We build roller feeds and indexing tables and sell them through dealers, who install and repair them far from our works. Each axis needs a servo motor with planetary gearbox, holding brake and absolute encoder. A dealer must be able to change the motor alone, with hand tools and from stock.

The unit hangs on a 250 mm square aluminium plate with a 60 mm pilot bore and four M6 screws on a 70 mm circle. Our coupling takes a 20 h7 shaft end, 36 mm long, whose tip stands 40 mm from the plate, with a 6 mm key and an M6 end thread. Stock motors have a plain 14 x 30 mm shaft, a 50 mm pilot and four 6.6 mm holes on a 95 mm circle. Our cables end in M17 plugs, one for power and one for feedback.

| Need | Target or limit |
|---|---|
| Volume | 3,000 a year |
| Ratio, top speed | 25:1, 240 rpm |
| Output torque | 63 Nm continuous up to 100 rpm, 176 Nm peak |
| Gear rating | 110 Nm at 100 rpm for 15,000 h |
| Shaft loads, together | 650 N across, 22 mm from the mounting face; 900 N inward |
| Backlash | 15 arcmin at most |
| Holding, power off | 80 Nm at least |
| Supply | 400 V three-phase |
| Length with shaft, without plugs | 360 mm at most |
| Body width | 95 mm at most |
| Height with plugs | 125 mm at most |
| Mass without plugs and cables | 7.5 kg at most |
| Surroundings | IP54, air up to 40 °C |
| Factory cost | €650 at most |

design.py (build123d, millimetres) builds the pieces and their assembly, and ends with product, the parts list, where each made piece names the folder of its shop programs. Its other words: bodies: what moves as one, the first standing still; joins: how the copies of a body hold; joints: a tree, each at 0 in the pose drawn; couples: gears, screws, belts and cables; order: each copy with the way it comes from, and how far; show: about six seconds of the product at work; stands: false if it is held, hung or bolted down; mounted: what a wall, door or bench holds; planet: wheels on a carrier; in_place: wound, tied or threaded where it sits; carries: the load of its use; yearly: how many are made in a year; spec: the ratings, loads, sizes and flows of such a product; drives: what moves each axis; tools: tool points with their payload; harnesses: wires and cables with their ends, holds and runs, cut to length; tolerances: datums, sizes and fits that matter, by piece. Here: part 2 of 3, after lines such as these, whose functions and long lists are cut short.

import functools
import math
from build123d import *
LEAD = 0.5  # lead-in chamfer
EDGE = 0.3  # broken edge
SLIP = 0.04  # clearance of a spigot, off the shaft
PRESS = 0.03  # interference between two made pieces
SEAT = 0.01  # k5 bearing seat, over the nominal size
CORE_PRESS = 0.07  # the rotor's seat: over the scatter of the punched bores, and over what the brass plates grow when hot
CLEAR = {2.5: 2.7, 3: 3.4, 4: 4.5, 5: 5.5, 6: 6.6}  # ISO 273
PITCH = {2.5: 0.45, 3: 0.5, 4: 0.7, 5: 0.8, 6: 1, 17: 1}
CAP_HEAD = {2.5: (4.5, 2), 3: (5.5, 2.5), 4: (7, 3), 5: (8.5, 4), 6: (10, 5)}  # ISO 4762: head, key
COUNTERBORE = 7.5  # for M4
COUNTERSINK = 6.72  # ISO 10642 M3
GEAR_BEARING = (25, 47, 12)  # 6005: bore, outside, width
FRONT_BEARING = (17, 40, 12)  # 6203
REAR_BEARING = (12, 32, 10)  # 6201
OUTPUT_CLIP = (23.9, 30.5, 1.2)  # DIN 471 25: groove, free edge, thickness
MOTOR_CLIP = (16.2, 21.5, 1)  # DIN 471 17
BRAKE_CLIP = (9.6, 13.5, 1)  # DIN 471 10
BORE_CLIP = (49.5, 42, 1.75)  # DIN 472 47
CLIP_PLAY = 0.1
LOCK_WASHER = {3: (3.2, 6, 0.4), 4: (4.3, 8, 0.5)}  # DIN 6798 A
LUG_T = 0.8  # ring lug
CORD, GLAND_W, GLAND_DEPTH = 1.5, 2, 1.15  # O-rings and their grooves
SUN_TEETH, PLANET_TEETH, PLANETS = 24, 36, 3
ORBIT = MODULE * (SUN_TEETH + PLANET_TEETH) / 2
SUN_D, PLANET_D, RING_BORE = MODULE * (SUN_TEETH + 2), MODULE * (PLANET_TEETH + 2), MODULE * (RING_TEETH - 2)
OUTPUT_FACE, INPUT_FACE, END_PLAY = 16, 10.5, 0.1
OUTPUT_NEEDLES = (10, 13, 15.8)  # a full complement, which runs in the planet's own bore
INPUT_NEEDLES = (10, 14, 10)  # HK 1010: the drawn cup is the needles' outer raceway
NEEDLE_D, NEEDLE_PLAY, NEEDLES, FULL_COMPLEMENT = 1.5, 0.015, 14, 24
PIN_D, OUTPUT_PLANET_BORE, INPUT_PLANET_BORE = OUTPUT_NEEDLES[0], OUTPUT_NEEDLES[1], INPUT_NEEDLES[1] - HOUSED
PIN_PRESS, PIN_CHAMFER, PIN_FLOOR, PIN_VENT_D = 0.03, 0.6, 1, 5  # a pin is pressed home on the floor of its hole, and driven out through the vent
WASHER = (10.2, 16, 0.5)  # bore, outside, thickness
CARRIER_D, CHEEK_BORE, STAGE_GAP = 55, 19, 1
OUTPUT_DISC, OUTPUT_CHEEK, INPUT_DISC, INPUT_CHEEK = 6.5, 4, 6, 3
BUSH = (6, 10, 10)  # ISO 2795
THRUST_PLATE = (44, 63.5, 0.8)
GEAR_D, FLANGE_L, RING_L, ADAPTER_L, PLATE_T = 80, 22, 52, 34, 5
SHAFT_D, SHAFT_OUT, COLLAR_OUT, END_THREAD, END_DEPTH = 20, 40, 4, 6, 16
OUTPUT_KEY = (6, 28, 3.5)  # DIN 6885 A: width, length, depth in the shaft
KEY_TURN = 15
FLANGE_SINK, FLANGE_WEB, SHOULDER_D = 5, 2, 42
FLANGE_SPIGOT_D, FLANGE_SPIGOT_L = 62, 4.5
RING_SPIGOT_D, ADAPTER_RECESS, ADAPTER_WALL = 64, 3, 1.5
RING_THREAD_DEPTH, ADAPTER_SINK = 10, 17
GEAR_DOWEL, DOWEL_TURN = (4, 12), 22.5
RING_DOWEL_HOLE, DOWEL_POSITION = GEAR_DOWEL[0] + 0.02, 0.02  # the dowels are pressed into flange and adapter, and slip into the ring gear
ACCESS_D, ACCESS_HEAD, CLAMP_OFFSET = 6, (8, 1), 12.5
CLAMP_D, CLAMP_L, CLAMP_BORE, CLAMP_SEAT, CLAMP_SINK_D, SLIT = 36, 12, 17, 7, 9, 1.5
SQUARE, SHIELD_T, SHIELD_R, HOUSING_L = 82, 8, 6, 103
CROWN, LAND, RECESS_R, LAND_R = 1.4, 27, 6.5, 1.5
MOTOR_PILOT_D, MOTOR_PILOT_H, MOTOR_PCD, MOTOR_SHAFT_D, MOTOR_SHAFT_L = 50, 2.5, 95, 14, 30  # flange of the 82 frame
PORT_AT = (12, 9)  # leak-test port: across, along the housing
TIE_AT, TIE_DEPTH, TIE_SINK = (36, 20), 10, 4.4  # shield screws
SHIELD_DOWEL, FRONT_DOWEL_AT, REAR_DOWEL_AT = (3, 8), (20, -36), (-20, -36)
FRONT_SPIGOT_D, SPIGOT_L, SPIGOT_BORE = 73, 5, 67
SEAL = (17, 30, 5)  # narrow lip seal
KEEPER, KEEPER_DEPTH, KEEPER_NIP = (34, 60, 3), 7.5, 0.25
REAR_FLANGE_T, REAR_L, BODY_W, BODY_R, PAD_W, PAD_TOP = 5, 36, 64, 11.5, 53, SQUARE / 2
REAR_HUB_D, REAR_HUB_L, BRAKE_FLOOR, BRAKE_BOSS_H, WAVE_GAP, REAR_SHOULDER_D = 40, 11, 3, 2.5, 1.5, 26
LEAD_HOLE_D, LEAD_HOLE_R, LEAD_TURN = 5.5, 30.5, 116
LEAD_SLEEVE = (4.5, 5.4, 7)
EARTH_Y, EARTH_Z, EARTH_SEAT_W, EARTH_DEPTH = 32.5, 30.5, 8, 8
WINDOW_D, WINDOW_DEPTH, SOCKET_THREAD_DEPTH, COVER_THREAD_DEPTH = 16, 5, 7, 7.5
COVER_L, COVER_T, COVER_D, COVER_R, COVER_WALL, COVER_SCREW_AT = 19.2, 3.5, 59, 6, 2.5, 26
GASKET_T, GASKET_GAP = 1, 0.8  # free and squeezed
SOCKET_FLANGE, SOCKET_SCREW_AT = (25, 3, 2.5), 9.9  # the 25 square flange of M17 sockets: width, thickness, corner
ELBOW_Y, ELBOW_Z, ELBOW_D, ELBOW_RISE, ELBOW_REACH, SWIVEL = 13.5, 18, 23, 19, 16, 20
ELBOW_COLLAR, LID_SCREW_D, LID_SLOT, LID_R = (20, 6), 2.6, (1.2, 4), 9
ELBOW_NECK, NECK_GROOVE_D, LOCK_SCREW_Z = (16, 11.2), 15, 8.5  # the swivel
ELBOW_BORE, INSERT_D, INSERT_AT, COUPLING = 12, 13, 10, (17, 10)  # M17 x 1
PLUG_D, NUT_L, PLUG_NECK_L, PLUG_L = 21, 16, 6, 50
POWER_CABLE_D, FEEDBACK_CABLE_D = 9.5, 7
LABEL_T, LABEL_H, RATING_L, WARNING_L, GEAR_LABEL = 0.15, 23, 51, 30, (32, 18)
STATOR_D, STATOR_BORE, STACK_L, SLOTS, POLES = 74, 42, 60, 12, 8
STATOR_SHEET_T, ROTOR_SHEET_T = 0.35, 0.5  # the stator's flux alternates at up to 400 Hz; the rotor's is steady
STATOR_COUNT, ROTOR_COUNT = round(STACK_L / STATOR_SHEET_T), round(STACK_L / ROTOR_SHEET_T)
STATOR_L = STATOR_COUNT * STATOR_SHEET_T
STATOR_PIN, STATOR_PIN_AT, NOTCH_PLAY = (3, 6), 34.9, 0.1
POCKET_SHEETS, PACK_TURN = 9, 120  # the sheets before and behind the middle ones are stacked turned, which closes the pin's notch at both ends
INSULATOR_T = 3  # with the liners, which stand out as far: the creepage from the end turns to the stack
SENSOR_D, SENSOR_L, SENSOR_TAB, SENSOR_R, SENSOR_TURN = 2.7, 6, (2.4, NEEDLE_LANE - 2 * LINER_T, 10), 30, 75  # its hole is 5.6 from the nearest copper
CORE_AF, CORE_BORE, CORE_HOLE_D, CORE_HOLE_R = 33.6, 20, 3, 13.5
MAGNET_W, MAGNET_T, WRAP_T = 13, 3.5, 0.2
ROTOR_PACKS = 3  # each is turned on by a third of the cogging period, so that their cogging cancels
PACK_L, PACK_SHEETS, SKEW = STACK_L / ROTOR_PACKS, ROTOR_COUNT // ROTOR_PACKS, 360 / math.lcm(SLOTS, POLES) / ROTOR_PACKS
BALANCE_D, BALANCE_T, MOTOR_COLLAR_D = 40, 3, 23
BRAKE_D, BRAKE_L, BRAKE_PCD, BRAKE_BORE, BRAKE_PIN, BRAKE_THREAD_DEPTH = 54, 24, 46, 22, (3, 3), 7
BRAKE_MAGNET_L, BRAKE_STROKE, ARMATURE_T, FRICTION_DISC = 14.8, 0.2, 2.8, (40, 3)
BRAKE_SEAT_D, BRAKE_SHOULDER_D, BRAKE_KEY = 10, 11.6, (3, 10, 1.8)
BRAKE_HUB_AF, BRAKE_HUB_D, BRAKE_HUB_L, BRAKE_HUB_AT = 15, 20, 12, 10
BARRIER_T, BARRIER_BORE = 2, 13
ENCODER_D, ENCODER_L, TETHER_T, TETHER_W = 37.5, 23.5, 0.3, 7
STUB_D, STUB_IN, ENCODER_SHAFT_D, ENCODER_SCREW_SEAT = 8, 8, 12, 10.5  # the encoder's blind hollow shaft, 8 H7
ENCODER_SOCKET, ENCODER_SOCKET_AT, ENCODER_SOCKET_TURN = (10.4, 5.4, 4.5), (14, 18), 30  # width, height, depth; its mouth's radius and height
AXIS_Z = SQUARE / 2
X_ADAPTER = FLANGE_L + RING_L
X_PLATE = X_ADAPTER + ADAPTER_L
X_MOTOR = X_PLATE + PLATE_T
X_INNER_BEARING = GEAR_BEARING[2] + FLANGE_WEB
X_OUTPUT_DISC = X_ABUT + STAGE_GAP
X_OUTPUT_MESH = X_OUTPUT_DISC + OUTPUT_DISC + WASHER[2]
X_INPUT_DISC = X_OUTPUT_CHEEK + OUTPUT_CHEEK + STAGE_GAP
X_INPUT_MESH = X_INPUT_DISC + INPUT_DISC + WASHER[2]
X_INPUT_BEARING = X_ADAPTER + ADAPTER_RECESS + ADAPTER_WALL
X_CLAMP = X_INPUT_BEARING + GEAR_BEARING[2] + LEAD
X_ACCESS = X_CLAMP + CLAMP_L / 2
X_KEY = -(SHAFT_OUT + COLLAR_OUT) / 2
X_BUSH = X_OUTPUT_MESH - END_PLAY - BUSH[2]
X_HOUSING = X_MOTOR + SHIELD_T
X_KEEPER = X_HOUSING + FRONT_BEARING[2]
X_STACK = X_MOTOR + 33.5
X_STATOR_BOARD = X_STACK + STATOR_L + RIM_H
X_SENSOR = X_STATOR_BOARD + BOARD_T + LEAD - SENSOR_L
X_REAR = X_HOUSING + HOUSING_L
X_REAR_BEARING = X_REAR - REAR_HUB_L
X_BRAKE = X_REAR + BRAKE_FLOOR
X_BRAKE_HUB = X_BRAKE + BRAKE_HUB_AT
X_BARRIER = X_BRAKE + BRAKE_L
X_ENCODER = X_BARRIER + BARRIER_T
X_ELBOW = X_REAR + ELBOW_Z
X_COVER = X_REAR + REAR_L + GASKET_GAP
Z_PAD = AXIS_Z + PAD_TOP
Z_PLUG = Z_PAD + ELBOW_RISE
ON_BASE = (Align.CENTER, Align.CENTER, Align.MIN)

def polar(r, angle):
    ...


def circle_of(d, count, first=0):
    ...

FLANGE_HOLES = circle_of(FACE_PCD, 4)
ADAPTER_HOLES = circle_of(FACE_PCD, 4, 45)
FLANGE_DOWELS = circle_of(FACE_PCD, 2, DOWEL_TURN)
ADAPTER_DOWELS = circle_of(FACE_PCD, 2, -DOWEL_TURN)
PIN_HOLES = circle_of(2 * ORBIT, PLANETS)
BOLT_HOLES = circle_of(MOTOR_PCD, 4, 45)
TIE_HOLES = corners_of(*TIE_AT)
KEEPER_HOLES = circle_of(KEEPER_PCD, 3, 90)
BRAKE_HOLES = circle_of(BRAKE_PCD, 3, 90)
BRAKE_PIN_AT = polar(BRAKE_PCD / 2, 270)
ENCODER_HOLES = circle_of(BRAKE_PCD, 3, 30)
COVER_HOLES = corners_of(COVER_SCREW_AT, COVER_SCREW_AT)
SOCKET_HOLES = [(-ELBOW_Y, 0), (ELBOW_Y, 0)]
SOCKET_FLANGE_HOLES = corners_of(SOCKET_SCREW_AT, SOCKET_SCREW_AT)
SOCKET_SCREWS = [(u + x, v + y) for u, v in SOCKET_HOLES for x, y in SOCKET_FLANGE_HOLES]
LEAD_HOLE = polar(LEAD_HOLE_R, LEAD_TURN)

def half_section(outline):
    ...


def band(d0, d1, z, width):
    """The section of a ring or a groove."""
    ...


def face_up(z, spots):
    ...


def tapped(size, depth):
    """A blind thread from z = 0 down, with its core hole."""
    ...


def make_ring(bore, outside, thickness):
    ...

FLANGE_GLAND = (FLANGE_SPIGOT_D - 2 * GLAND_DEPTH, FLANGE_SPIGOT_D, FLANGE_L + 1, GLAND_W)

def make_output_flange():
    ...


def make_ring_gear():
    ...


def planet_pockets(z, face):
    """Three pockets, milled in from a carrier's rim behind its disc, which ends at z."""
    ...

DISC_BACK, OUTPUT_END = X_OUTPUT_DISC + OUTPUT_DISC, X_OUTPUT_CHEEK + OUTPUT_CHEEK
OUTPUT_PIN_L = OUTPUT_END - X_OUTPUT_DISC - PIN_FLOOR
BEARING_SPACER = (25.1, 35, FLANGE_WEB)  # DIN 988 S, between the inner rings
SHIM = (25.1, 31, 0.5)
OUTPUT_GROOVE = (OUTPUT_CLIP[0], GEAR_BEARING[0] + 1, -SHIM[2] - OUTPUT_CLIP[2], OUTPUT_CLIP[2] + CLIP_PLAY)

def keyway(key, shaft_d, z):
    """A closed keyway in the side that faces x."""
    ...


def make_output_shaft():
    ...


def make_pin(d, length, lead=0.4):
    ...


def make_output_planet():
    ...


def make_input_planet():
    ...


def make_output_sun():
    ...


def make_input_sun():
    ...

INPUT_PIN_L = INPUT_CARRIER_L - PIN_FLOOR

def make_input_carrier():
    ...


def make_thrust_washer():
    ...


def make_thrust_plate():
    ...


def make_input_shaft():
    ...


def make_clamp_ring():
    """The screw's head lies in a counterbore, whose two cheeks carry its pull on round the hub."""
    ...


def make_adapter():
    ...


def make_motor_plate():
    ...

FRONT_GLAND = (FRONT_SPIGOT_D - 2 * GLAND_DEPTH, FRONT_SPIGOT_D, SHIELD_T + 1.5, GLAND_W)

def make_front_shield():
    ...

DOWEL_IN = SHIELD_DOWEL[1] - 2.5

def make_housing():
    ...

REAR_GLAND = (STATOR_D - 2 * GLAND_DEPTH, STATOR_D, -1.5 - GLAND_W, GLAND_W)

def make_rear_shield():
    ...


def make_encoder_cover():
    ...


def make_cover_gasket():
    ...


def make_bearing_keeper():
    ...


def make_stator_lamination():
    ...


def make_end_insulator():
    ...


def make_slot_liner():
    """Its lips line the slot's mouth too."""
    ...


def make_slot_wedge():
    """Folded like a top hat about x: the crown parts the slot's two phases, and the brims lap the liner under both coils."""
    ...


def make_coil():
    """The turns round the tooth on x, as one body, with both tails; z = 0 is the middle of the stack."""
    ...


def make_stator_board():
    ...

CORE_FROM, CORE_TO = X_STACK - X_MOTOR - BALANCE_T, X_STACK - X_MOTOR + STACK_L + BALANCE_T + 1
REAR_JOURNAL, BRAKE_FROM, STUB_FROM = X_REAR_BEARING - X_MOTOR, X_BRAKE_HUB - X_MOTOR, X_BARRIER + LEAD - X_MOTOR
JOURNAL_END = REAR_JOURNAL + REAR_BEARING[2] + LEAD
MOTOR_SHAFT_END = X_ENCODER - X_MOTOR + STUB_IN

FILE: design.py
MOTOR_SHAFT = [
    (0, -MOTOR_SHAFT_L), (MOTOR_SHAFT_D - 0.02, -MOTOR_SHAFT_L, 1), (MOTOR_SHAFT_D - 0.02, 0), (FRONT_BEARING[0] + SEAT, 0, 0.8), (FRONT_BEARING[0] + SEAT, X_KEEPER - X_MOTOR),
    (MOTOR_COLLAR_D, X_KEEPER - X_MOTOR, EDGE), (MOTOR_COLLAR_D, CORE_FROM, EDGE), (CORE_BORE + CORE_PRESS, CORE_FROM), (CORE_BORE + CORE_PRESS, CORE_TO, 0.8),
    (17, CORE_TO), (17, REAR_JOURNAL, EDGE), (REAR_BEARING[0] + SEAT, REAR_JOURNAL), (REAR_BEARING[0] + SEAT, JOURNAL_END), (BRAKE_SHOULDER_D, JOURNAL_END + LEAD), (BRAKE_SHOULDER_D, BRAKE_FROM),
    (BRAKE_SEAT_D + SEAT, BRAKE_FROM), (BRAKE_SEAT_D + SEAT, STUB_FROM, EDGE), (STUB_D - 0.01, STUB_FROM), (STUB_D - 0.01, MOTOR_SHAFT_END, LEAD), (0, MOTOR_SHAFT_END)]
MOTOR_GROOVE = (MOTOR_CLIP[0], FRONT_BEARING[0] + 1, SHIELD_T - MOTOR_CLIP[2], MOTOR_CLIP[2] + CLIP_PLAY)
BRAKE_GROOVE = (BRAKE_CLIP[0], BRAKE_SEAT_D + 1, BRAKE_FROM + BRAKE_HUB_L - CLIP_PLAY, BRAKE_CLIP[2] + CLIP_PLAY)
HUB_THREAD_DEPTH = 9


def make_motor_shaft():
    with BuildPart() as shaft:
        revolve(half_section(MOTOR_SHAFT), Axis.Z)
        for groove in (MOTOR_GROOVE, BRAKE_GROOVE):
            revolve(band(*groove), Axis.Z, mode=Mode.SUBTRACT)
        add(keyway(BRAKE_KEY, BRAKE_SEAT_D, BRAKE_FROM + BRAKE_HUB_L / 2), mode=Mode.SUBTRACT)
        with Locations((0, 0, MOTOR_SHAFT_END)):
            add(tapped(4, HUB_THREAD_DEPTH), mode=Mode.SUBTRACT)
            CounterSinkHole(2, 2.5, 2, 60)  # DIN 332 D centre
    return shaft.part


def make_rotor_lamination():
    with BuildPart() as sheet:
        with BuildSketch() as outline:
            RegularPolygon(CORE_AF / 2, POLES, major_radius=False, rotation=180 / POLES)
            fillet(outline.vertices(), 1)
            Circle(CORE_BORE / 2, mode=Mode.SUBTRACT)
            with PolarLocations(CORE_HOLE_R, 4):
                Circle(CORE_HOLE_D / 2, mode=Mode.SUBTRACT)
        extrude(amount=ROTOR_SHEET_T)
    return sheet.part


BALANCING_PLATE = [(CORE_BORE, 0, LEAD), (BALANCE_D, 0, EDGE), (BALANCE_D, BALANCE_T, EDGE), (CORE_BORE, BALANCE_T, LEAD)]


def make_balancing_plate():
    with BuildPart() as plate:
        revolve(half_section(BALANCING_PLATE), Axis.Z)
    return plate.part


def make_magnet():
    with BuildPart() as magnet:
        with BuildSketch():
            with Locations((CORE_AF / 2 + MAGNET_T, 0)):
                Rectangle(2 * MAGNET_T, MAGNET_W)
            Circle(CORE_AF / 2 + MAGNET_T, mode=Mode.INTERSECT)
        extrude(amount=PACK_L)
    return magnet.part


# ---- Encoder
def make_heat_barrier():
    """Keeps the brake's heat and dust from the encoder."""
    with BuildPart() as barrier:
        add(make_ring(BARRIER_BORE, BRAKE_D, BARRIER_T))
        with Locations(face_up(BARRIER_T, ENCODER_HOLES)):
            Hole(CLEAR[3] / 2)
    return barrier.part


# ---- Bought parts
@functools.cache
def make_screw(d, length):
    head, key = CAP_HEAD[d]
    with BuildPart() as screw:
        revolve(half_section([(0, -length), (d, -length, d / 10), (d, 0), (head, 0), (head, d, d / 10), (0, d)]), Axis.Z)
        with BuildSketch(Plane.XY.offset(d)):
            RegularPolygon(key / 2, 6, major_radius=False)
        extrude(amount=-0.55 * d, mode=Mode.SUBTRACT)
    return screw.part


def make_keeper_screw():
    with BuildPart() as screw:
        revolve(half_section([(0, -8), (3, -8, EDGE), (3, (3 - COUNTERSINK) / 2), (COUNTERSINK, 0), (0, 0)]), Axis.Z)
        with BuildSketch():
            RegularPolygon(1, 6, major_radius=False)
        extrude(amount=-1.1, mode=Mode.SUBTRACT)
    return screw.part


def make_set_screw(d, length):
    with BuildPart() as screw:
        revolve(half_section([(0, -length), (d, -length, LEAD), (d, 0), (0, 0)]), Axis.Z)
        with BuildSketch():
            RegularPolygon(d / 4, 6, major_radius=False)
        extrude(amount=-length / 2, mode=Mode.SUBTRACT)
    return screw.part


def make_sensor():
    """It lies between two coil ends. Its double sleeve runs on through the board, and the flat sealed end is tucked into a wedge."""
    with BuildPart() as sensor:
        Cylinder(SENSOR_D / 2, SENSOR_L, align=ON_BASE)
        Box(*SENSOR_TAB, align=(Align.CENTER, Align.CENTER, Align.MAX))
    return sensor.part


def make_lock_washer(size):
    with BuildPart() as washer:
        add(make_ring(*LOCK_WASHER[size]))
        with PolarLocations(LOCK_WASHER[size][1] / 2, 9):
            Box(1.4, 0.4, 1, mode=Mode.SUBTRACT)
    return washer.part


def make_key(key):
    width, length, _ = key
    with BuildPart() as bar:
        with BuildSketch(Plane.YZ):
            SlotOverall(length, width, rotation=90)
        extrude(amount=width)
        chamfer(bar.edges().group_by(Axis.X)[-1], EDGE)
    return bar.part


def make_inner_ring(bore, outside, width):
    with BuildPart() as ring:
        land = bore + 0.32 * (outside - bore)
        revolve(half_section([(bore, 0, EDGE), (land, 0), (land, width), (bore, width, EDGE)]), Axis.Z)
        with Locations((0, 0, width / 2)):
            Torus((bore + outside) / 4, 0.14 * (outside - bore) + 0.05, mode=Mode.SUBTRACT)
    return ring.part


def make_outer_ring(bore, outside, width):
    """With its row of balls and both seals."""
    with BuildPart() as ring:
        lip, land = bore + 0.32 * (outside - bore) + 0.1, outside - 5
        revolve(half_section([(lip, EDGE), (land, EDGE), (land, 0), (outside, 0, EDGE), (outside, width, EDGE), (land, width), (land, width - EDGE), (lip, width - EDGE)]), Axis.Z)
        with Locations((0, 0, width / 2)):
            Torus((bore + outside) / 4, 0.14 * (outside - bore))
    return ring.part


def make_needle_bearing(bore, outside, width):
    """A drawn cup with its lips and needles."""
    lip, race = bore + 1, bore + 2 * NEEDLE_D - 0.2
    with BuildPart() as bearing:
        revolve(half_section([(lip, 0), (outside, 0, EDGE), (outside, width, EDGE), (lip, width), (lip, width - 1), (race, width - 1), (race, 1), (lip, 1)]), Axis.Z)
        with Locations((0, 0, 1)):
            with PolarLocations((bore + NEEDLE_PLAY + NEEDLE_D) / 2, NEEDLES):
                Cylinder(NEEDLE_D / 2, width - 2, align=ON_BASE)
    return bearing.part


def make_needle_set(bore, outside, width):
    """Loose needles side by side, with the film of grease between them."""
    pitch, needle = (outside + bore + NEEDLE_PLAY) / 2, (outside - bore - NEEDLE_PLAY) / 2
    with BuildPart() as needles:
        add(make_ring(pitch - EDGE, pitch + EDGE, width))
        with PolarLocations(pitch / 2, FULL_COMPLEMENT):
            Cylinder(needle / 2, width, align=ON_BASE)
    return needles.part


def make_grease(face):
    """One shot, as it is packed round a carrier's post between two planets; all six fill a third of the gear room."""
    with BuildPart() as grease:
        with BuildSketch():
            Polygon((0, 0), *(polar(CARRIER_D, k * 180 / PLANETS) for k in range(3)), align=None)
            Circle(CARRIER_D / 2 - LEAD, mode=Mode.INTERSECT)
            Circle(CHEEK_BORE / 2, mode=Mode.SUBTRACT)
            with Locations(PIN_HOLES):
                Circle(PLANET_D / 2 + EDGE, mode=Mode.SUBTRACT)
        extrude(amount=face + 2 * WASHER[2])
        add(planet_pockets(0, face), mode=Mode.INTERSECT)
    return grease.part


def make_circlip(groove, edge, thickness):
    """An open ring with an eye at each end; edge is the side away from the groove."""
    eye = edge / 2 - math.copysign(0.6, edge - groove)
    with BuildPart() as clip:
        with BuildSketch():
            Circle(max(groove, edge) / 2)
            Circle(min(groove, edge) / 2, mode=Mode.SUBTRACT)
            Rectangle(2, groove + edge, align=(Align.CENTER, Align.MIN), mode=Mode.SUBTRACT)
            with Locations([(side * 2.8, math.sqrt(eye**2 - 2.8**2)) for side in (-1, 1)]):
                Circle(1.6)
                Circle(0.8, mode=Mode.SUBTRACT)
        extrude(amount=thickness)
    return clip.part


def make_o_ring(spigot_d):
    with BuildPart() as ring:
        Torus((spigot_d - CORD) / 2, CORD / 2)
    return ring.part


def make_shaft_seal():
    bore, outside, width = SEAL
    with BuildPart() as seal:
        revolve(half_section([(outside, 0), (outside, width, EDGE), (bore + 2, width), (bore - 0.3, 2), (bore + 1, 1), (bore + 4, 1), (bore + 5, width - 1.5), (outside - 3, width - 1.5), (outside - 3, 0)]), Axis.Z)
    return seal.part


def make_wave_washer():
    """Drawn 0.1 into each of its seats; it is 2.5 high when free."""
    strip, low, high = 0.3, -0.1, WAVE_GAP + 0.1
    crests = [(7.2 * k, high - strip if k % 2 else low) for k in range(-3, 4)]
    with BuildPart() as washer:
        with BuildSketch(Plane.XZ):
            with BuildLine():
                under = Spline(crests, tangents=[(1, 0)] * len(crests))
                over = Spline([(x, z + strip) for x, z in crests], tangents=[(1, 0)] * len(crests))
                Line(under @ 0, over @ 0)
                Line(under @ 1, over @ 1)
            make_face()
        extrude(amount=REAR_BEARING[1], both=True)
        revolve(band(REAR_SHOULDER_D + 1, REAR_BEARING[1] - 0.6, -1, 4), Axis.Z, mode=Mode.INTERSECT)
    return washer.part


def make_access_plug():
    """The head stops on the adapter, and its bevel takes a blade."""
    head, height = ACCESS_HEAD
    with BuildPart() as plug:
        revolve(half_section([(ACCESS_D - 2, -5), (ACCESS_D + 0.1, -5, LEAD), (ACCESS_D + 0.1, 0), (head, 0, EDGE), (head, height, EDGE), (0, height), (0, 0), (ACCESS_D - 2, 0)]), Axis.Z)
    return plug.part


ARMATURE_AT = BRAKE_MAGNET_L + BRAKE_STROKE
FRICTION_AT = ARMATURE_AT + ARMATURE_T + BRAKE_STROKE / 2
END_PLATE_AT = FRICTION_AT + FRICTION_DISC[1] + BRAKE_STROKE / 2


def make_brake():
    """Magnet body with its locating pin, armature, pillars and end plate, released. The magnet lies on the shield, which takes its heat."""
    outside = BRAKE_D - SLIP
    with BuildPart() as brake:
        for start, end in ((0, BRAKE_MAGNET_L), (ARMATURE_AT, ARMATURE_AT + ARMATURE_T), (END_PLATE_AT, BRAKE_L)):
            revolve(half_section([(BRAKE_BORE, start, LEAD), (outside, start, LEAD), (outside, end, EDGE), (BRAKE_BORE, end)]), Axis.Z)
        with Locations(face_up(BRAKE_MAGNET_L, ENCODER_HOLES)):
            Cylinder(2.6, END_PLATE_AT - BRAKE_MAGNET_L, align=ON_BASE)
        with Locations(face_up(-BRAKE_PIN[1], [BRAKE_PIN_AT])):
            add(make_pin(BRAKE_PIN[0] - 0.02, 2 * BRAKE_PIN[1]))
        with Locations(face_up(BRAKE_L, BRAKE_HOLES)):
            CounterBoreHole(CLEAR[3] / 2, 3, BRAKE_L - BRAKE_MAGNET_L)
        with Locations(face_up(BRAKE_L, ENCODER_HOLES)):
            Hole(3 / 2, BRAKE_THREAD_DEPTH)
    return brake.part


def make_brake_hub():
    """A square with turned corners, keyed to the shaft."""
    with BuildPart() as hub:
        revolve(half_section([(BRAKE_SEAT_D, 0, EDGE), (BRAKE_HUB_D, 0, LEAD), (BRAKE_HUB_D, BRAKE_HUB_L, LEAD), (BRAKE_SEAT_D, BRAKE_HUB_L)]), Axis.Z)
        Box(BRAKE_HUB_AF - 2 * SLIP, BRAKE_HUB_AF - 2 * SLIP, BRAKE_HUB_L, rotation=(0, 0, 45), align=ON_BASE, mode=Mode.INTERSECT)
        Box(BRAKE_SEAT_D / 2 + 1.4, BRAKE_KEY[0], BRAKE_HUB_L, align=(Align.MIN, Align.CENTER, Align.MIN), mode=Mode.SUBTRACT)
    return hub.part


def make_brake_disc():
    """It slides on the hub's square: the armature clamps both its faces, and it frees itself wherever heat moves the shaft."""
    with BuildPart() as disc:
        with BuildSketch():
            Circle(FRICTION_DISC[0] / 2)
            Rectangle(BRAKE_HUB_AF, BRAKE_HUB_AF, rotation=45, mode=Mode.SUBTRACT)
        extrude(amount=FRICTION_DISC[1])
    return disc.part


def make_encoder():
    """The body rides on its own bearings; its spring tether takes only torque, and follows the shaft's run-out and growth."""
    (width, height, depth), (mouth, level) = ENCODER_SOCKET, ENCODER_SOCKET_AT
    bore, step = ENCODER_SHAFT_D + 0.1, ENCODER_D - 10
    with BuildPart() as encoder:
        revolve(half_section([
            (step, 1), (ENCODER_D + 1, 1), (ENCODER_D + 1, 0), (BRAKE_D, 0), (BRAKE_D, TETHER_T),
            (ENCODER_D + 1 + 2 * TETHER_T, TETHER_T), (ENCODER_D + 1 + 2 * TETHER_T, 1 + TETHER_T), (step, 1 + TETHER_T)]), Axis.Z)
        with BuildSketch():
            with PolarLocations(BRAKE_PCD / 4, len(ENCODER_HOLES), 30):
                SlotCenterToCenter(BRAKE_PCD / 2, TETHER_W)
        extrude(amount=2, mode=Mode.INTERSECT)
        with Locations(face_up(TETHER_T, ENCODER_HOLES)):
            Hole(CLEAR[3] / 2)
        revolve(half_section([(bore, 1), (step, 1), (step, 2), (ENCODER_D, 2, LEAD), (ENCODER_D, ENCODER_L, 1), (bore, ENCODER_L)]), Axis.Z)
        with Locations(Rot(0, 0, ENCODER_SOCKET_TURN) * Pos(mouth, 0, level)):
            Box(ENCODER_D, ENCODER_D, 2 * height, align=(Align.MIN, Align.CENTER, Align.CENTER), mode=Mode.SUBTRACT)
            Box(2 * depth, width, height, mode=Mode.SUBTRACT)
    return encoder.part


def make_encoder_shaft():
    with BuildPart() as shaft:
        revolve(half_section([
            (STUB_D, -1, LEAD), (ENCODER_SHAFT_D, -1, EDGE), (ENCODER_SHAFT_D, ENCODER_L - 1), (COUNTERBORE, ENCODER_L - 1, EDGE),
            (COUNTERBORE, ENCODER_SCREW_SEAT), (CLEAR[4], ENCODER_SCREW_SEAT), (CLEAR[4], STUB_IN), (STUB_D, STUB_IN)]), Axis.Z)
    return shaft.part


SOCKET_SEAL_D = 21  # over the O-ring under a socket's flange
BARREL = Plane((0, 0, ELBOW_RISE), x_dir=(0, 1, 0), z_dir=(1, 0, 0))


def make_socket_flange():
    """It is screwed down first, metal to metal on z = 0. The elbow swivels on its neck, and is locked by a screw in the groove."""
    (width, thickness, corner), (neck, top) = SOCKET_FLANGE, ELBOW_NECK
    with BuildPart() as flange:
        with BuildSketch():
            RectangleRounded(width, width, corner)
            Circle(WINDOW_D / 2 - 1, mode=Mode.SUBTRACT)
            with Locations(SOCKET_FLANGE_HOLES):
                Circle(CLEAR[2.5] / 2, mode=Mode.SUBTRACT)
        extrude(amount=thickness)
        revolve(half_section([
            (ELBOW_BORE, -2, 0.8), (WINDOW_D - 0.2, -2, LEAD), (WINDOW_D - 0.2, 0), (ELBOW_COLLAR[0], 0), ELBOW_COLLAR,
            (neck - SLIP, ELBOW_COLLAR[1]), (neck - SLIP, top, LEAD), (ELBOW_BORE, top, 0.8)]), Axis.Z)
        revolve(band(NECK_GROOVE_D, neck, LOCK_SCREW_Z - 1.5, 3), Axis.Z, mode=Mode.SUBTRACT)
        revolve(band(SOCKET_SEAL_D - CORD - GLAND_W, SOCKET_SEAL_D - CORD + GLAND_W, 0, GLAND_DEPTH), Axis.Z, mode=Mode.SUBTRACT)
    return flange.part


def make_socket():
    """M17 swivelling elbow, at its height on the flange; its mouth faces x."""
    top, (_, foot), (neck, neck_top) = ELBOW_RISE + ELBOW_D / 2, ELBOW_COLLAR, ELBOW_NECK
    with BuildPart() as socket:
        revolve(half_section([(0, foot), (ELBOW_D, foot, LEAD), (ELBOW_D, top), (0, top)]), Axis.Z)
        fillet(socket.edges().filter_by(GeomType.CIRCLE).sort_by(Axis.Z)[-1], LEAD)
        with BuildSketch(BARREL):
            RectangleRounded(ELBOW_D - 0.4, ELBOW_D - 0.4, 3)
        with BuildSketch(BARREL.offset(ELBOW_REACH)):
            RectangleRounded(PLUG_D, PLUG_D, PLUG_D / 2 - 0.5)
        loft()
        with Locations(BARREL.offset(ELBOW_REACH)):
            Cylinder(COUPLING[0] / 2, COUPLING[1], align=ON_BASE)
        with Locations((0, 0, top)):  # the lid's two screws and two latch slots
            with PolarLocations(LID_R, 2, 120, 240):
                Cylinder(LID_SCREW_D / 2 + 0.4, 2, mode=Mode.SUBTRACT)
                Cylinder(LID_SCREW_D / 2, 1, align=(Align.CENTER, Align.CENTER, Align.MAX))
                Box(0.4, LID_SCREW_D + 0.4, 1, mode=Mode.SUBTRACT)
            with PolarLocations(LID_R + LEAD, 2, 160, 80):
                Box(*LID_SLOT, 3, mode=Mode.SUBTRACT)
        revolve(half_section([
            (0, foot), (neck + 2 * EDGE, foot), (neck, foot + EDGE), (neck, neck_top + EDGE), (ELBOW_BORE, neck_top + EDGE), (ELBOW_BORE, ELBOW_RISE), (0, ELBOW_RISE)]), Axis.Z, mode=Mode.SUBTRACT)
        for start, d in ((-ELBOW_BORE / 2 - LEAD, ELBOW_BORE + 0.2), (INSERT_AT, INSERT_D)):
            with Locations(BARREL.offset(start)):
                Cylinder(d / 2, ELBOW_D, align=ON_BASE, mode=Mode.SUBTRACT)
        with BuildSketch(Plane.YZ):
            with Locations((0, LOCK_SCREW_Z)):
                Circle(3 / 2)
        extrude(amount=-ELBOW_D, mode=Mode.SUBTRACT)
    return socket.part


def make_socket_insert():
    """Crimped contacts clip into its closed chambers from behind; it then latches in the elbow's mouth."""
    with BuildPart() as insert:
        add(make_pin(INSERT_D, ELBOW_REACH - INSERT_AT, EDGE))
        with Locations((0, 0, ELBOW_REACH - INSERT_AT)):
            with PolarLocations(4, 8):
                Cylinder(0.5, COUPLING[1] - 2, align=ON_BASE)
    return insert.part


GLAND_L = 12  # how far the cable's jacket runs into its plug


def make_plug(cable_d):
    """M17 plug along z: fluted coupling nut, neck with spanner flats, and a smooth shell with two flats, which closes the gland."""
    shell = NUT_L + PLUG_NECK_L
    with BuildPart() as plug:
        revolve(half_section([
            (COUPLING[0], 0), (PLUG_D + 0.6, 0, LEAD), (PLUG_D + 0.6, NUT_L, 1), (PLUG_D - 3, NUT_L), (PLUG_D - 3, NUT_L + 1), (PLUG_D - 1, NUT_L + 1), (PLUG_D - 1, shell),
            (PLUG_D, shell, EDGE), (PLUG_D, PLUG_L), (cable_d, PLUG_L, LEAD), (cable_d, PLUG_L - GLAND_L), (0, PLUG_L - GLAND_L), (0, COUPLING[1]), COUPLING]), Axis.Z)
        fillet(plug.edges().filter_by(GeomType.CIRCLE).group_by(Axis.Z)[-1].sort_by(SortBy.RADIUS)[-1], 3.5)
        with Locations((0, 0, 2)):
            with PolarLocations(PLUG_D / 2 + 1.4, 16):
                Cylinder(1.5, NUT_L - 2, align=ON_BASE, mode=Mode.SUBTRACT)
        for z, across, count, length in ((NUT_L + 1.5, PLUG_D - 3, 4, PLUG_NECK_L - 2), (PLUG_L - 11, PLUG_D - 2, 2, 6)):
            with Locations((0, 0, z)):
                with PolarLocations(across / 2 + 1, count, 45):
                    Box(2, 12, length, align=ON_BASE, mode=Mode.SUBTRACT)
    return plug.part


def make_label(radius, height, length):
    """A film label, drawn without its print, on a face of that radius, which passes through the origin and looks along x."""
    with BuildPart() as label:
        with BuildSketch():
            with Locations((-radius, 0)):
                Circle(radius + LABEL_T)
                Circle(radius, mode=Mode.SUBTRACT)
            Rectangle(height, height, mode=Mode.INTERSECT)
        extrude(amount=length)
    return label.part


CROWN_R = (LAND**2 + CROWN**2) / (2 * CROWN)


# ---- Places in the product
def at(x, turn=0, spot=(0, 0)):
    """On the main axis at station x, turned about it, and moved to a spot of the turned section."""
    return Plane((x, 0, AXIS_Z), x_dir=(0, 1, 0), z_dir=(1, 0, 0)).location * Rot(0, 0, turn) * Pos(*spot)


def point(x, spot=(0, 0)):
    return [x, spot[0], AXIS_Z + spot[1]]


def on_top(z, spot=(0, 0)):
    return Pos(X_ELBOW, 0, z) * Rot(0, 0, 90) * Pos(*spot)


def sheet_turn(k):
    from_middle = k - (STATOR_COUNT - 1) / 2
    return 0 if abs(from_middle) < POCKET_SHEETS / 2 else math.copysign(PACK_TURN, from_middle)


FLIP = Rot(180, 0, 0)
HALF_TOOTH = Rot(0, 0, 180 / PLANET_TEETH)
POWER_ELBOW = Pos(X_ELBOW, -ELBOW_Y, Z_PAD)
FEEDBACK_ELBOW = Pos(X_ELBOW, ELBOW_Y, Z_PAD) * Rot(0, 0, SWIVEL)
IN_MOUTH = Pos(ELBOW_REACH, 0, ELBOW_RISE) * Rot(0, 90, 0)
IN_BARREL = Pos(INSERT_AT, 0, ELBOW_RISE) * Rot(0, 90, 0)
ON_NECK = Pos(-ELBOW_D / 2, 0, LOCK_SCREW_Z) * Rot(0, -90, 0)

if __name__ == "__main__":
    gear_inner, gear_outer = make_inner_ring(*GEAR_BEARING), make_outer_ring(*GEAR_BEARING)
    output_planet, input_planet, washer = make_output_planet(), make_input_planet(), make_thrust_washer()
    output_needles, input_needles = make_needle_set(*OUTPUT_NEEDLES), make_needle_bearing(*INPUT_NEEDLES)
    output_pin, input_pin = make_pin(PIN_D, OUTPUT_PIN_L, PIN_CHAMFER), make_pin(PIN_D, INPUT_PIN_L, PIN_CHAMFER)
    output_grease, input_grease = make_grease(OUTPUT_FACE), make_grease(INPUT_FACE)
    gear_dowel, shield_dowel, motor_clip = make_pin(*GEAR_DOWEL), make_pin(*SHIELD_DOWEL), make_circlip(*MOTOR_CLIP)
    stator_sheet, rotor_sheet, insulator = make_stator_lamination(), make_rotor_lamination(), make_end_insulator()
    liner, wedge, coil = make_slot_liner(), make_slot_wedge(), make_coil()
    magnet, balancing_plate, cover_washer = make_magnet(), make_balancing_plate(), make_lock_washer(3)
    socket, socket_flange, socket_seal, socket_insert = make_socket(), make_socket_flange(), make_o_ring(SOCKET_SEAL_D), make_socket_insert()
    washer_stations = (X_OUTPUT_MESH - WASHER[2], X_OUTPUT_MESH + OUTPUT_FACE, X_INPUT_MESH - WASHER[2], X_INPUT_MESH + INPUT_FACE)
    assembly = Compound(children=[
        at(0) * make_output_flange(),  # Output flange-1
        at(FLANGE_GLAND[2] + GLAND_W / 2) * make_o_ring(FLANGE_SPIGOT_D),  # Flange O-ring-1
        *[at(x) * gear_outer for x in (0, X_INNER_BEARING, X_INPUT_BEARING)],  # Gear bearing outer
        *[at(x) * gear_inner for x in (0, X_INNER_BEARING, X_INPUT_BEARING)],  # Gear bearing inner
        at(0, KEY_TURN) * make_output_shaft(),  # Output shaft-1
        at(X_KEY, KEY_TURN, (SHAFT_D / 2 - OUTPUT_KEY[2], 0)) * make_key(OUTPUT_KEY),  # Output key-1
        at(GEAR_BEARING[2]) * make_ring(*BEARING_SPACER),  # Bearing spacer-1
        at(-SHIM[2]) * make_ring(*SHIM),  # Shim-1

        at(OUTPUT_GROOVE[2]) * make_circlip(*OUTPUT_CLIP),  # Output circlip-1
        at(X_BUSH) * make_ring(BUSH[0], BUSH[1] + PRESS, BUSH[2]),  # Pilot bush-1
        *[at(X_OUTPUT_DISC + PIN_FLOOR, KEY_TURN, s) * output_pin for s in PIN_HOLES],  # Output pin
        *[at(X_OUTPUT_MESH + (OUTPUT_FACE - OUTPUT_NEEDLES[2]) / 2, KEY_TURN, s) * output_needles for s in PIN_HOLES],  # Output needle bearing
        *[at(X_OUTPUT_MESH + END_PLAY, KEY_TURN, s) * HALF_TOOTH * output_planet for s in PIN_HOLES],  # Output planet
        *[at(x, KEY_TURN, s) * washer for x in washer_stations for s in PIN_HOLES],  # Thrust washer
        *[at(DISC_BACK, KEY_TURN + 360 * k / PLANETS) * output_grease for k in range(PLANETS)],  # Output grease
        *[at(X_INPUT_DISC + INPUT_DISC, KEY_TURN + 360 * k / PLANETS) * input_grease for k in range(PLANETS)],  # Input grease
        at(X_OUTPUT_MESH, KEY_TURN) * make_output_sun(),  # Output sun-1
        at(X_INPUT_DISC, KEY_TURN) * make_input_carrier(),  # Input carrier-1
        *[at(X_INPUT_DISC + PIN_FLOOR, KEY_TURN, s) * input_pin for s in PIN_HOLES],  # Input pin
        *[at(X_INPUT_MESH + (INPUT_FACE - INPUT_NEEDLES[2]) / 2, KEY_TURN, s) * input_needles for s in PIN_HOLES],  # Input needle bearing
        *[at(X_INPUT_MESH + END_PLAY, KEY_TURN, s) * HALF_TOOTH * input_planet for s in PIN_HOLES],  # Input planet
        at(FLANGE_L) * make_ring_gear(),  # Ring gear-1
        at(X_ADAPTER - 7 - GEAR_LABEL[1], 90, (GEAR_D / 2, 0)) * make_label(GEAR_D / 2, *GEAR_LABEL),  # Gearbox label-1
        *[at(x - GEAR_DOWEL[1] / 2, 0, s) * gear_dowel for x, spots in ((FLANGE_L, FLANGE_DOWELS), (X_ADAPTER, ADAPTER_DOWELS)) for s in spots],  # Gear dowel
        *[at(FLANGE_SINK, 0, s) * FLIP * make_screw(4, 25) for s in FLANGE_HOLES],  # Ring screw
        *[at(X_PLATE - ADAPTER_SINK, 0, s) * make_screw(4, 25) for s in ADAPTER_HOLES],  # Ring screw
        at(X_ADAPTER + ADAPTER_RECESS - THRUST_PLATE[2]) * make_thrust_plate(),  # Thrust plate-1
        at(X_ADAPTER) * make_adapter(),  # Adapter-1
        at(X_INPUT_BEARING + GEAR_BEARING[2], 180) * make_circlip(*BORE_CLIP),  # Bore circlip-1
        at(X_INPUT_MESH) * make_input_sun(),  # Input sun-1
        at(X_ADAPTER) * make_input_shaft(),  # Input shaft-1
        at(X_CLAMP) * make_clamp_ring(),  # Clamp ring-1
        at(X_CLAMP + CLAMP_L + CLIP_PLAY) * motor_clip,  # Clamp circlip-1
        Pos(X_ACCESS, CLAMP_OFFSET, AXIS_Z + CLAMP_SEAT) * make_screw(5, 16),  # Clamp screw-1
        Pos(X_ACCESS, CLAMP_OFFSET, SQUARE) * make_access_plug(),  # Access plug-1
        at(X_PLATE) * make_motor_plate(),  # Motor plate-1
        *[at(X_HOUSING, 0, s) * make_screw(6, 25) for s in BOLT_HOLES],  # Motor bolt
        at(X_MOTOR) * make_front_shield(),  # Front shield-1
        at(X_MOTOR) * make_shaft_seal(),  # Shaft seal-1
        at(X_MOTOR + FRONT_GLAND[2] + GLAND_W / 2) * make_o_ring(FRONT_SPIGOT_D),  # Front O-ring-1
        at(X_HOUSING) * make_outer_ring(*FRONT_BEARING),  # Front bearing outer-1
        at(X_HOUSING) * make_inner_ring(*FRONT_BEARING),  # Front bearing inner-1
        at(X_MOTOR + MOTOR_GROOVE[2]) * motor_clip,  # Motor circlip-1
        at(X_KEEPER) * make_bearing_keeper(),  # Bearing keeper-1
        *[at(X_KEEPER + KEEPER[2], 0, s) * make_keeper_screw() for s in KEEPER_HOLES],  # Keeper screw
        at(X_HOUSING) * make_housing(),  # Housing-1
        Pos(X_HOUSING + PORT_AT[1], PORT_AT[0], SQUARE - 0.8) * make_set_screw(4, 4),  # Port screw-1
        at(X_HOUSING + 7, 180, (SQUARE / 2, 0)) * make_label(CROWN_R, LABEL_H, RATING_L),  # Rating label-1
        at(X_HOUSING + 9 + RATING_L, 180, (SQUARE / 2, 0)) * make_label(CROWN_R, LABEL_H, WARNING_L),  # Warning label-1
        *[at(x, 0, s) * shield_dowel for x, s in ((X_HOUSING + DOWEL_IN - SHIELD_DOWEL[1], FRONT_DOWEL_AT), (X_REAR - DOWEL_IN, REAR_DOWEL_AT))],  # Shield dowel
        *[at(X_MOTOR + TIE_SINK, 0, s) * FLIP * make_screw(4, 12) for s in TIE_HOLES],  # Shield screw
        *[at(X_REAR + REAR_FLANGE_T, 0, s) * make_screw(4, 12) for s in TIE_HOLES],  # Shield screw
        *[at(X_STACK + k * STATOR_SHEET_T, sheet_turn(k)) * stator_sheet for k in range(STATOR_COUNT)],  # Stator lamination
        Pos(X_STACK + STATOR_L / 2, 0, AXIS_Z - STATOR_PIN_AT - STATOR_PIN[1]) * make_pin(*STATOR_PIN),  # Stator pin-1
        *[place * insulator for place in (at(X_STACK) * FLIP, at(X_STACK + STATOR_L))],  # End insulator
        *[at(X_STACK - INSULATOR_T, 360 * k / SLOTS) * liner for k in range(SLOTS)],  # Slot liner
        *[at(X_STACK + STATOR_L / 2, 360 * k / SLOTS) * coil for k in range(SLOTS)],  # Stator coil
        *[at(X_STACK - INSULATOR_T, 360 * (k + 0.5) / SLOTS) * wedge for k in range(SLOTS)],  # Slot wedge
        at(X_SENSOR, SENSOR_TURN, (SENSOR_R, 0)) * make_sensor(),  # Temperature sensor-1
        at(X_STATOR_BOARD) * make_stator_board(),  # Stator board-1
        at(X_MOTOR) * make_motor_shaft(),  # Motor shaft-1
        *[at(X_STACK + k * ROTOR_SHEET_T, k // PACK_SHEETS * SKEW) * rotor_sheet for k in range(ROTOR_COUNT)],  # Rotor lamination
        *[at(x) * balancing_plate for x in (X_STACK - BALANCE_T, X_STACK + STACK_L)],  # Balancing plate
        *[at(X_STACK + pack * PACK_L, 360 * k / POLES + pack * SKEW) * magnet for pack in range(ROTOR_PACKS) for k in range(POLES)],  # Rotor magnet
        at(X_STACK) * make_ring(CORE_AF + 2 * MAGNET_T, CORE_AF + 2 * (MAGNET_T + WRAP_T), STACK_L),  # Rotor wrap-1
        at(X_REAR_BEARING) * make_outer_ring(*REAR_BEARING),  # Rear bearing outer-1
        at(X_REAR_BEARING) * make_inner_ring(*REAR_BEARING),  # Rear bearing inner-1
        at(X_REAR_BEARING + REAR_BEARING[2]) * make_wave_washer(),  # Wave washer-1
        at(X_REAR) * make_rear_shield(),  # Rear shield-1
        at(X_REAR + (REAR_FLANGE_T - LEAD_SLEEVE[2]) / 2, 0, LEAD_HOLE) * make_ring(*LEAD_SLEEVE),  # Lead sleeve-1
        at(X_REAR + REAR_GLAND[2] + GLAND_W / 2) * make_o_ring(STATOR_D),  # Rear O-ring-1
        at(X_BRAKE_HUB + BRAKE_HUB_L / 2, 0, (BRAKE_SEAT_D / 2 - BRAKE_KEY[2], 0)) * make_key(BRAKE_KEY),  # Brake key-1
        at(X_BRAKE_HUB) * make_brake_hub(),  # Brake hub-1
        at(X_BRAKE_HUB + BRAKE_HUB_L) * make_circlip(*BRAKE_CLIP),  # Brake circlip-1
        at(X_BRAKE) * make_brake(),  # Brake-1
        at(X_BRAKE + FRICTION_AT) * make_brake_disc(),  # Brake disc-1
        *[at(X_BRAKE + BRAKE_MAGNET_L, 0, s) * make_screw(3, 20) for s in BRAKE_HOLES],  # Brake screw
        at(X_BARRIER) * make_heat_barrier(),  # Heat barrier-1
        at(X_ENCODER) * make_encoder(),  # Encoder-1
        at(X_ENCODER) * make_encoder_shaft(),  # Encoder shaft-1
        at(X_ENCODER + ENCODER_SCREW_SEAT) * make_screw(4, 10),  # Hub screw-1
        *[at(X_ENCODER + TETHER_T, 0, s) * make_screw(3, 8) for s in ENCODER_HOLES],  # Encoder screw
        at(X_REAR + EARTH_Z + LUG_T, 0, (0, EARTH_Y)) * make_lock_washer(4),  # Earth lock washer-1
        at(X_REAR + EARTH_Z + LUG_T + LOCK_WASHER[4][2], 0, (0, EARTH_Y)) * make_screw(4, 8),  # Earth screw-1
        at(X_COVER - (GASKET_T + GASKET_GAP) / 2) * make_cover_gasket(),  # Cover gasket-1
        at(X_COVER) * make_encoder_cover(),  # Encoder cover-1
        *[at(X_COVER + COVER_T, 0, s) * cover_washer for s in COVER_HOLES],  # Cover lock washer
        *[at(X_COVER + COVER_T + LOCK_WASHER[3][2], 0, s) * make_screw(3, 10) for s in COVER_HOLES],  # Cover screw
        *[on_top(Z_PAD + GLAND_DEPTH / 2, s) * socket_seal for s in SOCKET_HOLES],  # Socket O-ring
        *[on_top(Z_PAD, s) * socket_flange for s in SOCKET_HOLES],  # Socket flange
        *[on_top(Z_PAD + SOCKET_FLANGE[1], s) * make_screw(2.5, 8) for s in SOCKET_SCREWS],  # Socket screw
        POWER_ELBOW * socket,  # Power socket-1
        FEEDBACK_ELBOW * socket,  # Feedback socket-1
        *[elbow * ON_NECK * make_set_screw(3, 4) for elbow in (POWER_ELBOW, FEEDBACK_ELBOW)],  # Swivel screw
        POWER_ELBOW * IN_BARREL * socket_insert,  # Power insert-1
        FEEDBACK_ELBOW * IN_BARREL * socket_insert,  # Feedback insert-1
        POWER_ELBOW * IN_MOUTH * make_plug(POWER_CABLE_D),  # Power plug-1
        FEEDBACK_ELBOW * IN_MOUTH * make_plug(FEEDBACK_CABLE_D),  # Feedback plug-1
    ])


# ---- The product
def copies(name, last, first=1):
    return [f"{name}-{k}" for k in range(first, last + 1)]


def made(name, material, finish):
    return {name: {"folder": name.lower().replace(" ", "_"), "material": material, "finish": finish}}


def bought(name, material, finish, grams, **more):
    return {"bought": name, "material": material, "finish": finish, "grams": grams, **more}


def thread(male, d, start, end):
    return {"male": male, "d": d, "pitch": PITCH[d], "from": list(start), "to": list(end)}


def put(names, way, travel):
    return {"put": [names] if isinstance(names, str) else names, "from": way, "travel": travel}


def hinge(name, on, spot=(0, 0), x=0):
    return {"name": name, "type": "hinge", "on": on, "moves": name, "at": point(x, spot), "axis": [1, 0, 0]}


FRONT, REAR, ABOVE = [-1, 0, 0], [1, 0, 0], [0, 0, 1]
BLACK = "#17191d paint"
PLANET_SPOTS = circle_of(2 * ORBIT, PLANETS, KEY_TURN)
EACH_PLANET = range(1, PLANETS + 1)
PLANET_WAYS = [[0, *way] for way in circle_of(2, PLANETS, KEY_TURN)]
STATOR_SHEETS, ROTOR_SHEETS = copies("Stator lamination", STATOR_COUNT), copies("Rotor lamination", ROTOR_COUNT)
MAGNETS, COILS, LINERS, WEDGES = copies("Rotor magnet", POLES * ROTOR_PACKS), copies("Stator coil", SLOTS), copies("Slot liner", SLOTS), copies("Slot wedge", SLOTS)
PACKS = [(ROTOR_SHEETS[k * PACK_SHEETS:(k + 1) * PACK_SHEETS], MAGNETS[k * POLES:(k + 1) * POLES]) for k in range(ROTOR_PACKS)]
SOCKET_THREADS = [
    thread(False, 3, (-ELBOW_D / 2, 0, LOCK_SCREW_Z), (-ELBOW_NECK[0] / 2, 0, LOCK_SCREW_Z)),
    thread(True, COUPLING[0], (ELBOW_REACH, 0, ELBOW_RISE), (ELBOW_REACH + COUPLING[1], 0, ELBOW_RISE))]
PLUG_THREADS = [thread(False, COUPLING[0], (0, 0, 0), (0, 0, COUPLING[1]))]
SEALED_BEARING = "deep-groove ball bearing 6005-2RS/C3, 25x47x12, with FKM seals and high-temperature polyurea grease"
LOCATING_BEARING = "deep-groove ball bearing 6203-2Z/C3, 17x40x12, with high-temperature polyurea grease"
FLOATING_BEARING = "deep-groove ball bearing 6201-2Z/C3, 12x32x10, with high-temperature polyurea grease"
GREASE_NAME = "synthetic EP gear grease, NLGI 00, -40 to 140 C, fill for life"
BRAKE_NAME = "spring-applied holding brake 24 V 12 W, 4 Nm, class 155, 54 x 24"
ENCODER_NAME = "optical absolute motor feedback encoder, 128 periods 1 Vpp into 120 ohm, RS-485, 7 to 12 V, rated to 120 C, 37.5 x 23.5, with spring tether"
POWER_SOCKET = "M17 swivelling angled power socket, crimp contacts 3 + PE at 630 V 14 A and 4 signal, PE bonded to the shell"
FEEDBACK_SOCKET = "M17 swivelling angled signal socket, 8 crimp contacts"


def planet_steps(stage, washers):
    """Each planet slides into its pocket from the rim, between its washers; the pins follow through the cheek, and then the grease."""
    steps = []
    for k, way in zip(EACH_PLANET, PLANET_WAYS):
        group = f"{stage.lower()} planet {k}"
        steps += [
            {"group": group, "steps": [put(f"{stage} planet-{k}", REAR, 20), put(f"{stage} needle bearing-{k}", REAR, 20)]},
            put(washers[k - 1], way, 25), put(f"@{group}", way, 25), put(washers[k - 1 + PLANETS], way, 25)]
    return [*steps, put(copies(f"{stage} pin", PLANETS), REAR, 30), {"put": copies(f"{stage} grease", PLANETS), "in_place": "poured"}]


def pack_steps(k):
    """A bonded pack is warmed to 150 C, and pressed on at its skew by a tool with pins in its stacking holes."""
    sheets, _ = PACKS[k]
    return [{"group": f"rotor pack {k + 1}", "steps": [put(sheet, REAR, 3) for sheet in sheets]}, put(f"@rotor pack {k + 1}", REAR, 120)]


def magnet_steps(k):
    """The magnets are glued on once the shaft has stretched their pack."""
    _, magnets = PACKS[k]
    return [put(magnet, [0, *way], 10) for magnet, way in zip(magnets, circle_of(2, POLES, k * SKEW))]


def dowel_places(z, spots):
    return [{"at": [x, y, z], "position": DOWEL_POSITION} for x, y in spots]


def held_to(d, z, size):
    return {"features": [{"at": [d / 2, 0, z], "size": size}]}


def with_washer(group, screw, washer):
    return [{"group": group, "steps": [put(screw, REAR, 10), put(washer, FRONT, 12)]}, put(f"@{group}", REAR, 30)]


# Supply, all from the drive in its cabinet, which also holds the fuses, the current and temperature limits and the stop circuit:
#   U, V, W  400 V three-phase, 3.1 A, 9.6 A peak: power cable, power socket, stator board, coils
#   BR       24 V, 0.5 A from the drive's brake output: a screened pair of the power cable, power socket, brake
#   TEMP     2 mA from the drive's sensor input: a screened pair of the power cable, power socket, temperature sensor
#   PE       power cable, power socket and its shell, earth screw; both sockets' flanges lie on bare metal, which earths plugs and screens too
#   +8V      8 V, 0.06 A, with sine, cosine and data: feedback cable, feedback socket, encoder
POWER_PINS = [  # net, where its wire starts, its size, its cable core's mm2, colour, amps
    ("U", "u.1", "AWG22", 0.75, "black", 3.1), ("V", "v.1", "AWG22", 0.75, "brown", 3.1), ("W", "w.1", "AWG22", 0.75, "grey", 3.1), ("PE", "earth.1", "AWG22", 0.75, "green-yellow", 0),
    ("BR+", "brake.1", "AWG26", 0.25, "red", 0.5), ("BR-", "brake.2", "AWG26", 0.25, "blue", 0.5),
    ("TEMP+", "sensor.1", "AWG26", 0.25, "white", 0.002), ("TEMP-", "sensor.2", "AWG26", 0.25, "violet", 0.002)]
FEEDBACK_PINS = [("COS", "pink", 0.01), ("REFCOS", "black", 0.01), ("SIN", "white", 0.01), ("REFSIN", "brown", 0.01), ("DATA_A", "grey", 0.03), ("DATA_B", "green", 0.03), ("GND", "blue", 0.06), ("+8V", "red", 0.06)]
CABLE_RUN = 200
CABLE_MARKER = {"marker": (56, 12, 0.5), "marker end": (81, 29, 0.8)}  # a blank sleeve: behind the plug, below it, and the cable's slope there
LOOP_R = (ENCODER_D + COVER_D) / 4 - COVER_WALL / 2  # spare wire lies between encoder and cover


def on_elbow(elbow, x, y=0, z=0):
    return list((elbow * Pos(x, y, ELBOW_RISE + z)).position)


def beside_encoder(z, turn):
    return point(X_ENCODER + z, polar(LOOP_R, turn))


def contacts(name, elbow, swivel):
    return {"on": f"{name} socket-1", "drawn": f"{name} insert-1", "by": "M17 8", "keyed": f"{name.lower()} insert", "fitted_in_place": True, "at": on_elbow(elbow, INSERT_AT), "out": [*polar(-1, swivel), 0]}


def drive_cable(name, elbow, swivel, kind, d, cores):
    """From its plug, whose gland clamps jacket and screens, down to the floor, and on to the drive."""
    way = [*polar(1, swivel), 0]
    return {
        "name": f"{name} cable",
        "ends": {
            "plug": {"on": f"{name} socket-1", "drawn": f"{name} plug-1", "by": "M17 8", "keyed": f"{name.lower()} insert", "at": on_elbow(elbow, ELBOW_REACH + PLUG_L - GLAND_L), "out": way},
            "drive": {"by": "open", "at": on_elbow(elbow, ELBOW_REACH + PLUG_L + CABLE_RUN, 0, d / 2 + 0.2 - Z_PLUG), "out": [-v for v in way]}},
        "holds": {
            "gland": {"by": f"{name} plug-1", "at": on_elbow(elbow, ELBOW_REACH + PLUG_L - 2), "along": way},
            **{hold: {"at": on_elbow(elbow, ELBOW_REACH + PLUG_L + out, 0, -drop), "along": [*way[:2], -slope]} for hold, (out, drop, slope) in CABLE_MARKER.items()}},
        "runs": [["plug", GLAND_L - 2, "gland", 60, "marker"], {"via": ["marker", 30, "marker end"], "cover": "white shrink"}, ["marker end", 147, "drive"]],
        "cables": [{"kind": kind, "d": d, "colour": "orange", "from": "plug", "to": "drive", "cores": [[net, str(k), str(k), colour, amps] for k, (net, colour, amps) in enumerate(cores, 1)]}]}


HARNESSES = [
    # The leads come with their contacts crimped on, which pass sleeve, flange and elbow one by one. They stand 50 beyond the mouth, and are
    # clipped into the insert there; the spare is then drawn back and taped beside the encoder. They unclip again, so nothing is cut to open the motor.
    {"name": "Motor leads", "after": "Power insert-1",
     "ends": {
         **{phase: {"board": "Stator board-1", "ref": f"J{k}", "after": "@stator"} for k, phase in enumerate("uvw", 1)},
         "sensor": {"on": "Temperature sensor-1", "by": "lead", "at": point(X_SENSOR + SENSOR_L, polar(SENSOR_R, SENSOR_TURN)), "out": REAR, "pitch": 1, "row": ABOVE},
         "brake": {"on": "Brake-1", "by": "lead", "at": point(X_BRAKE + 8, polar(BRAKE_D / 2, LEAD_TURN + 14)), "out": ABOVE, "pitch": 1, "row": REAR},
         "earth": {"on": "Earth screw-1", "by": "ring M4", "at": point(X_REAR + EARTH_Z, (0, EARTH_Y)), "out": [0, *polar(1, 215)], "row": REAR, "after": "@earth"},
         "socket": contacts("Power", POWER_ELBOW, 0)},
     "holds": {
         "wall": {"at": point(X_REAR + 3, LEAD_HOLE), "along": REAR},
         "loom": {"by": "tape", "on": "Encoder-1", "at": point(X_ENCODER + 10, polar(ENCODER_D / 2 + 2, 150)), "along": REAR, "after": "Feedback insert-1"}},
     "runs": [
         ["u", 16, "wall"], ["v", 14, "wall"], ["w", 38, "wall"], ["sensor", 30, "wall"], ["wall", 50, "loom"], ["brake", 39, "loom"], ["earth", 23, "loom"],
         ["loom", 90, beside_encoder(19, 128), beside_encoder(10, 105), point(X_BARRIER, (-ELBOW_Y, 33)), [X_ELBOW, -ELBOW_Y, Z_PAD + 3], "socket"]],
     "wires": [[net, start, f"socket.{k}", f"{size} {colour} PTFE 600 V", amps] for k, (net, start, size, _, colour, amps) in enumerate(POWER_PINS, 1)]},
    # These are clipped into their insert in the same way, 35 beyond the mouth, before they are plugged into the encoder and taped.
    {"name": "Encoder leads", "after": "Feedback insert-1",
     "ends": {
         "encoder": {
             "on": "Encoder-1", "by": "DF11 2x4", "at": point(X_ENCODER + ENCODER_SOCKET_AT[1], polar(ENCODER_SOCKET_AT[0], ENCODER_SOCKET_TURN)),
             "out": [0, *polar(1, ENCODER_SOCKET_TURN)], "row": [0, *polar(1, ENCODER_SOCKET_TURN + 90)]},
         "socket": contacts("Feedback", FEEDBACK_ELBOW, SWIVEL)},
     "holds": {"brake": {"by": "tape", "on": "Brake-1", "at": point(X_BARRIER - 1.5, polar(BRAKE_D / 2 + 1.6, 64)), "along": FRONT}},
     "runs": [["encoder", 34, beside_encoder(10, 60), "brake", 45, [X_ELBOW, ELBOW_Y, Z_PAD + 3], "socket"]],
     "wires": [[net, f"encoder.{k}", f"socket.{k}", f"AWG28 {colour} PTFE", amps] for k, (net, colour, amps) in enumerate(FEEDBACK_PINS, 1)]},
    drive_cable("Power", POWER_ELBOW, 0, "4x0.75 + 2x(2x0.25) screened orange servo cable 600 V, each pair in a screen of its own", POWER_CABLE_D,
                [(net, f"{colour} {mm2} mm2", amps) for net, _, _, mm2, colour, amps in POWER_PINS]),
    drive_cable("Feedback", FEEDBACK_ELBOW, SWIVEL, "8x0.25 screened orange twisted-pair cable", FEEDBACK_CABLE_D, FEEDBACK_PINS),
]

product = {
    "name": "Servo motor with planetary gearbox",
    "yearly": 3000,
    "pieces": {
        **made("Output flange", "aluminium 6061-T6", "aluminium"),
        **made("Ring gear", "alloy steel 42CrMo4", "blackened steel"),
        **made("Output shaft", "alloy steel 42CrMo4", "steel"),
        **made("Output planet", "case-hardening steel 16MnCr5", "steel"),
        **made("Input planet", "case-hardening steel 16MnCr5", "steel"),
        **made("Output sun", "case-hardening steel 16MnCr5", "steel"),
        **made("Input sun", "case-hardening steel 16MnCr5", "steel"),
        **made("Output pin", "bearing steel 100Cr6", "steel"),
        **made("Input pin", "bearing steel 100Cr6", "steel"),
        **made("Input carrier", "alloy steel 42CrMo4", "steel"),
        **made("Thrust washer", "spring steel", "steel"),
        **made("Thrust plate", "spring steel", "steel"),
        **made("Input shaft", "alloy steel 42CrMo4", "steel"),
        **made("Clamp ring", "steel C45", "blackened steel"),
        **made("Adapter", "aluminium 6061-T6", "aluminium"),
        **made("Motor plate", "aluminium 6061-T6", "aluminium"),
        **made("Front shield", "aluminium A380", BLACK),
        **made("Housing", "aluminium 6063-T6", BLACK),
        **made("Rear shield", "aluminium A380", BLACK),
        **made("Encoder cover", "aluminium A380", BLACK),
        **made("Cover gasket", "rubber FKM", "black rubber"),
        **made("Bearing keeper", "mild steel S235", "zinc steel"),
        **made("Stator lamination", "electrical steel M270-35A", "steel"),
        **made("Rotor lamination", "electrical steel M400-50A", "steel"),
        **made("End insulator", "PPS-GF40", "black plastic"),
        **made("Stator board", "FR4", "green plastic"),
        **made("Motor shaft", "steel C45", "steel"),
        **made("Balancing plate", "brass C360", "brass"),
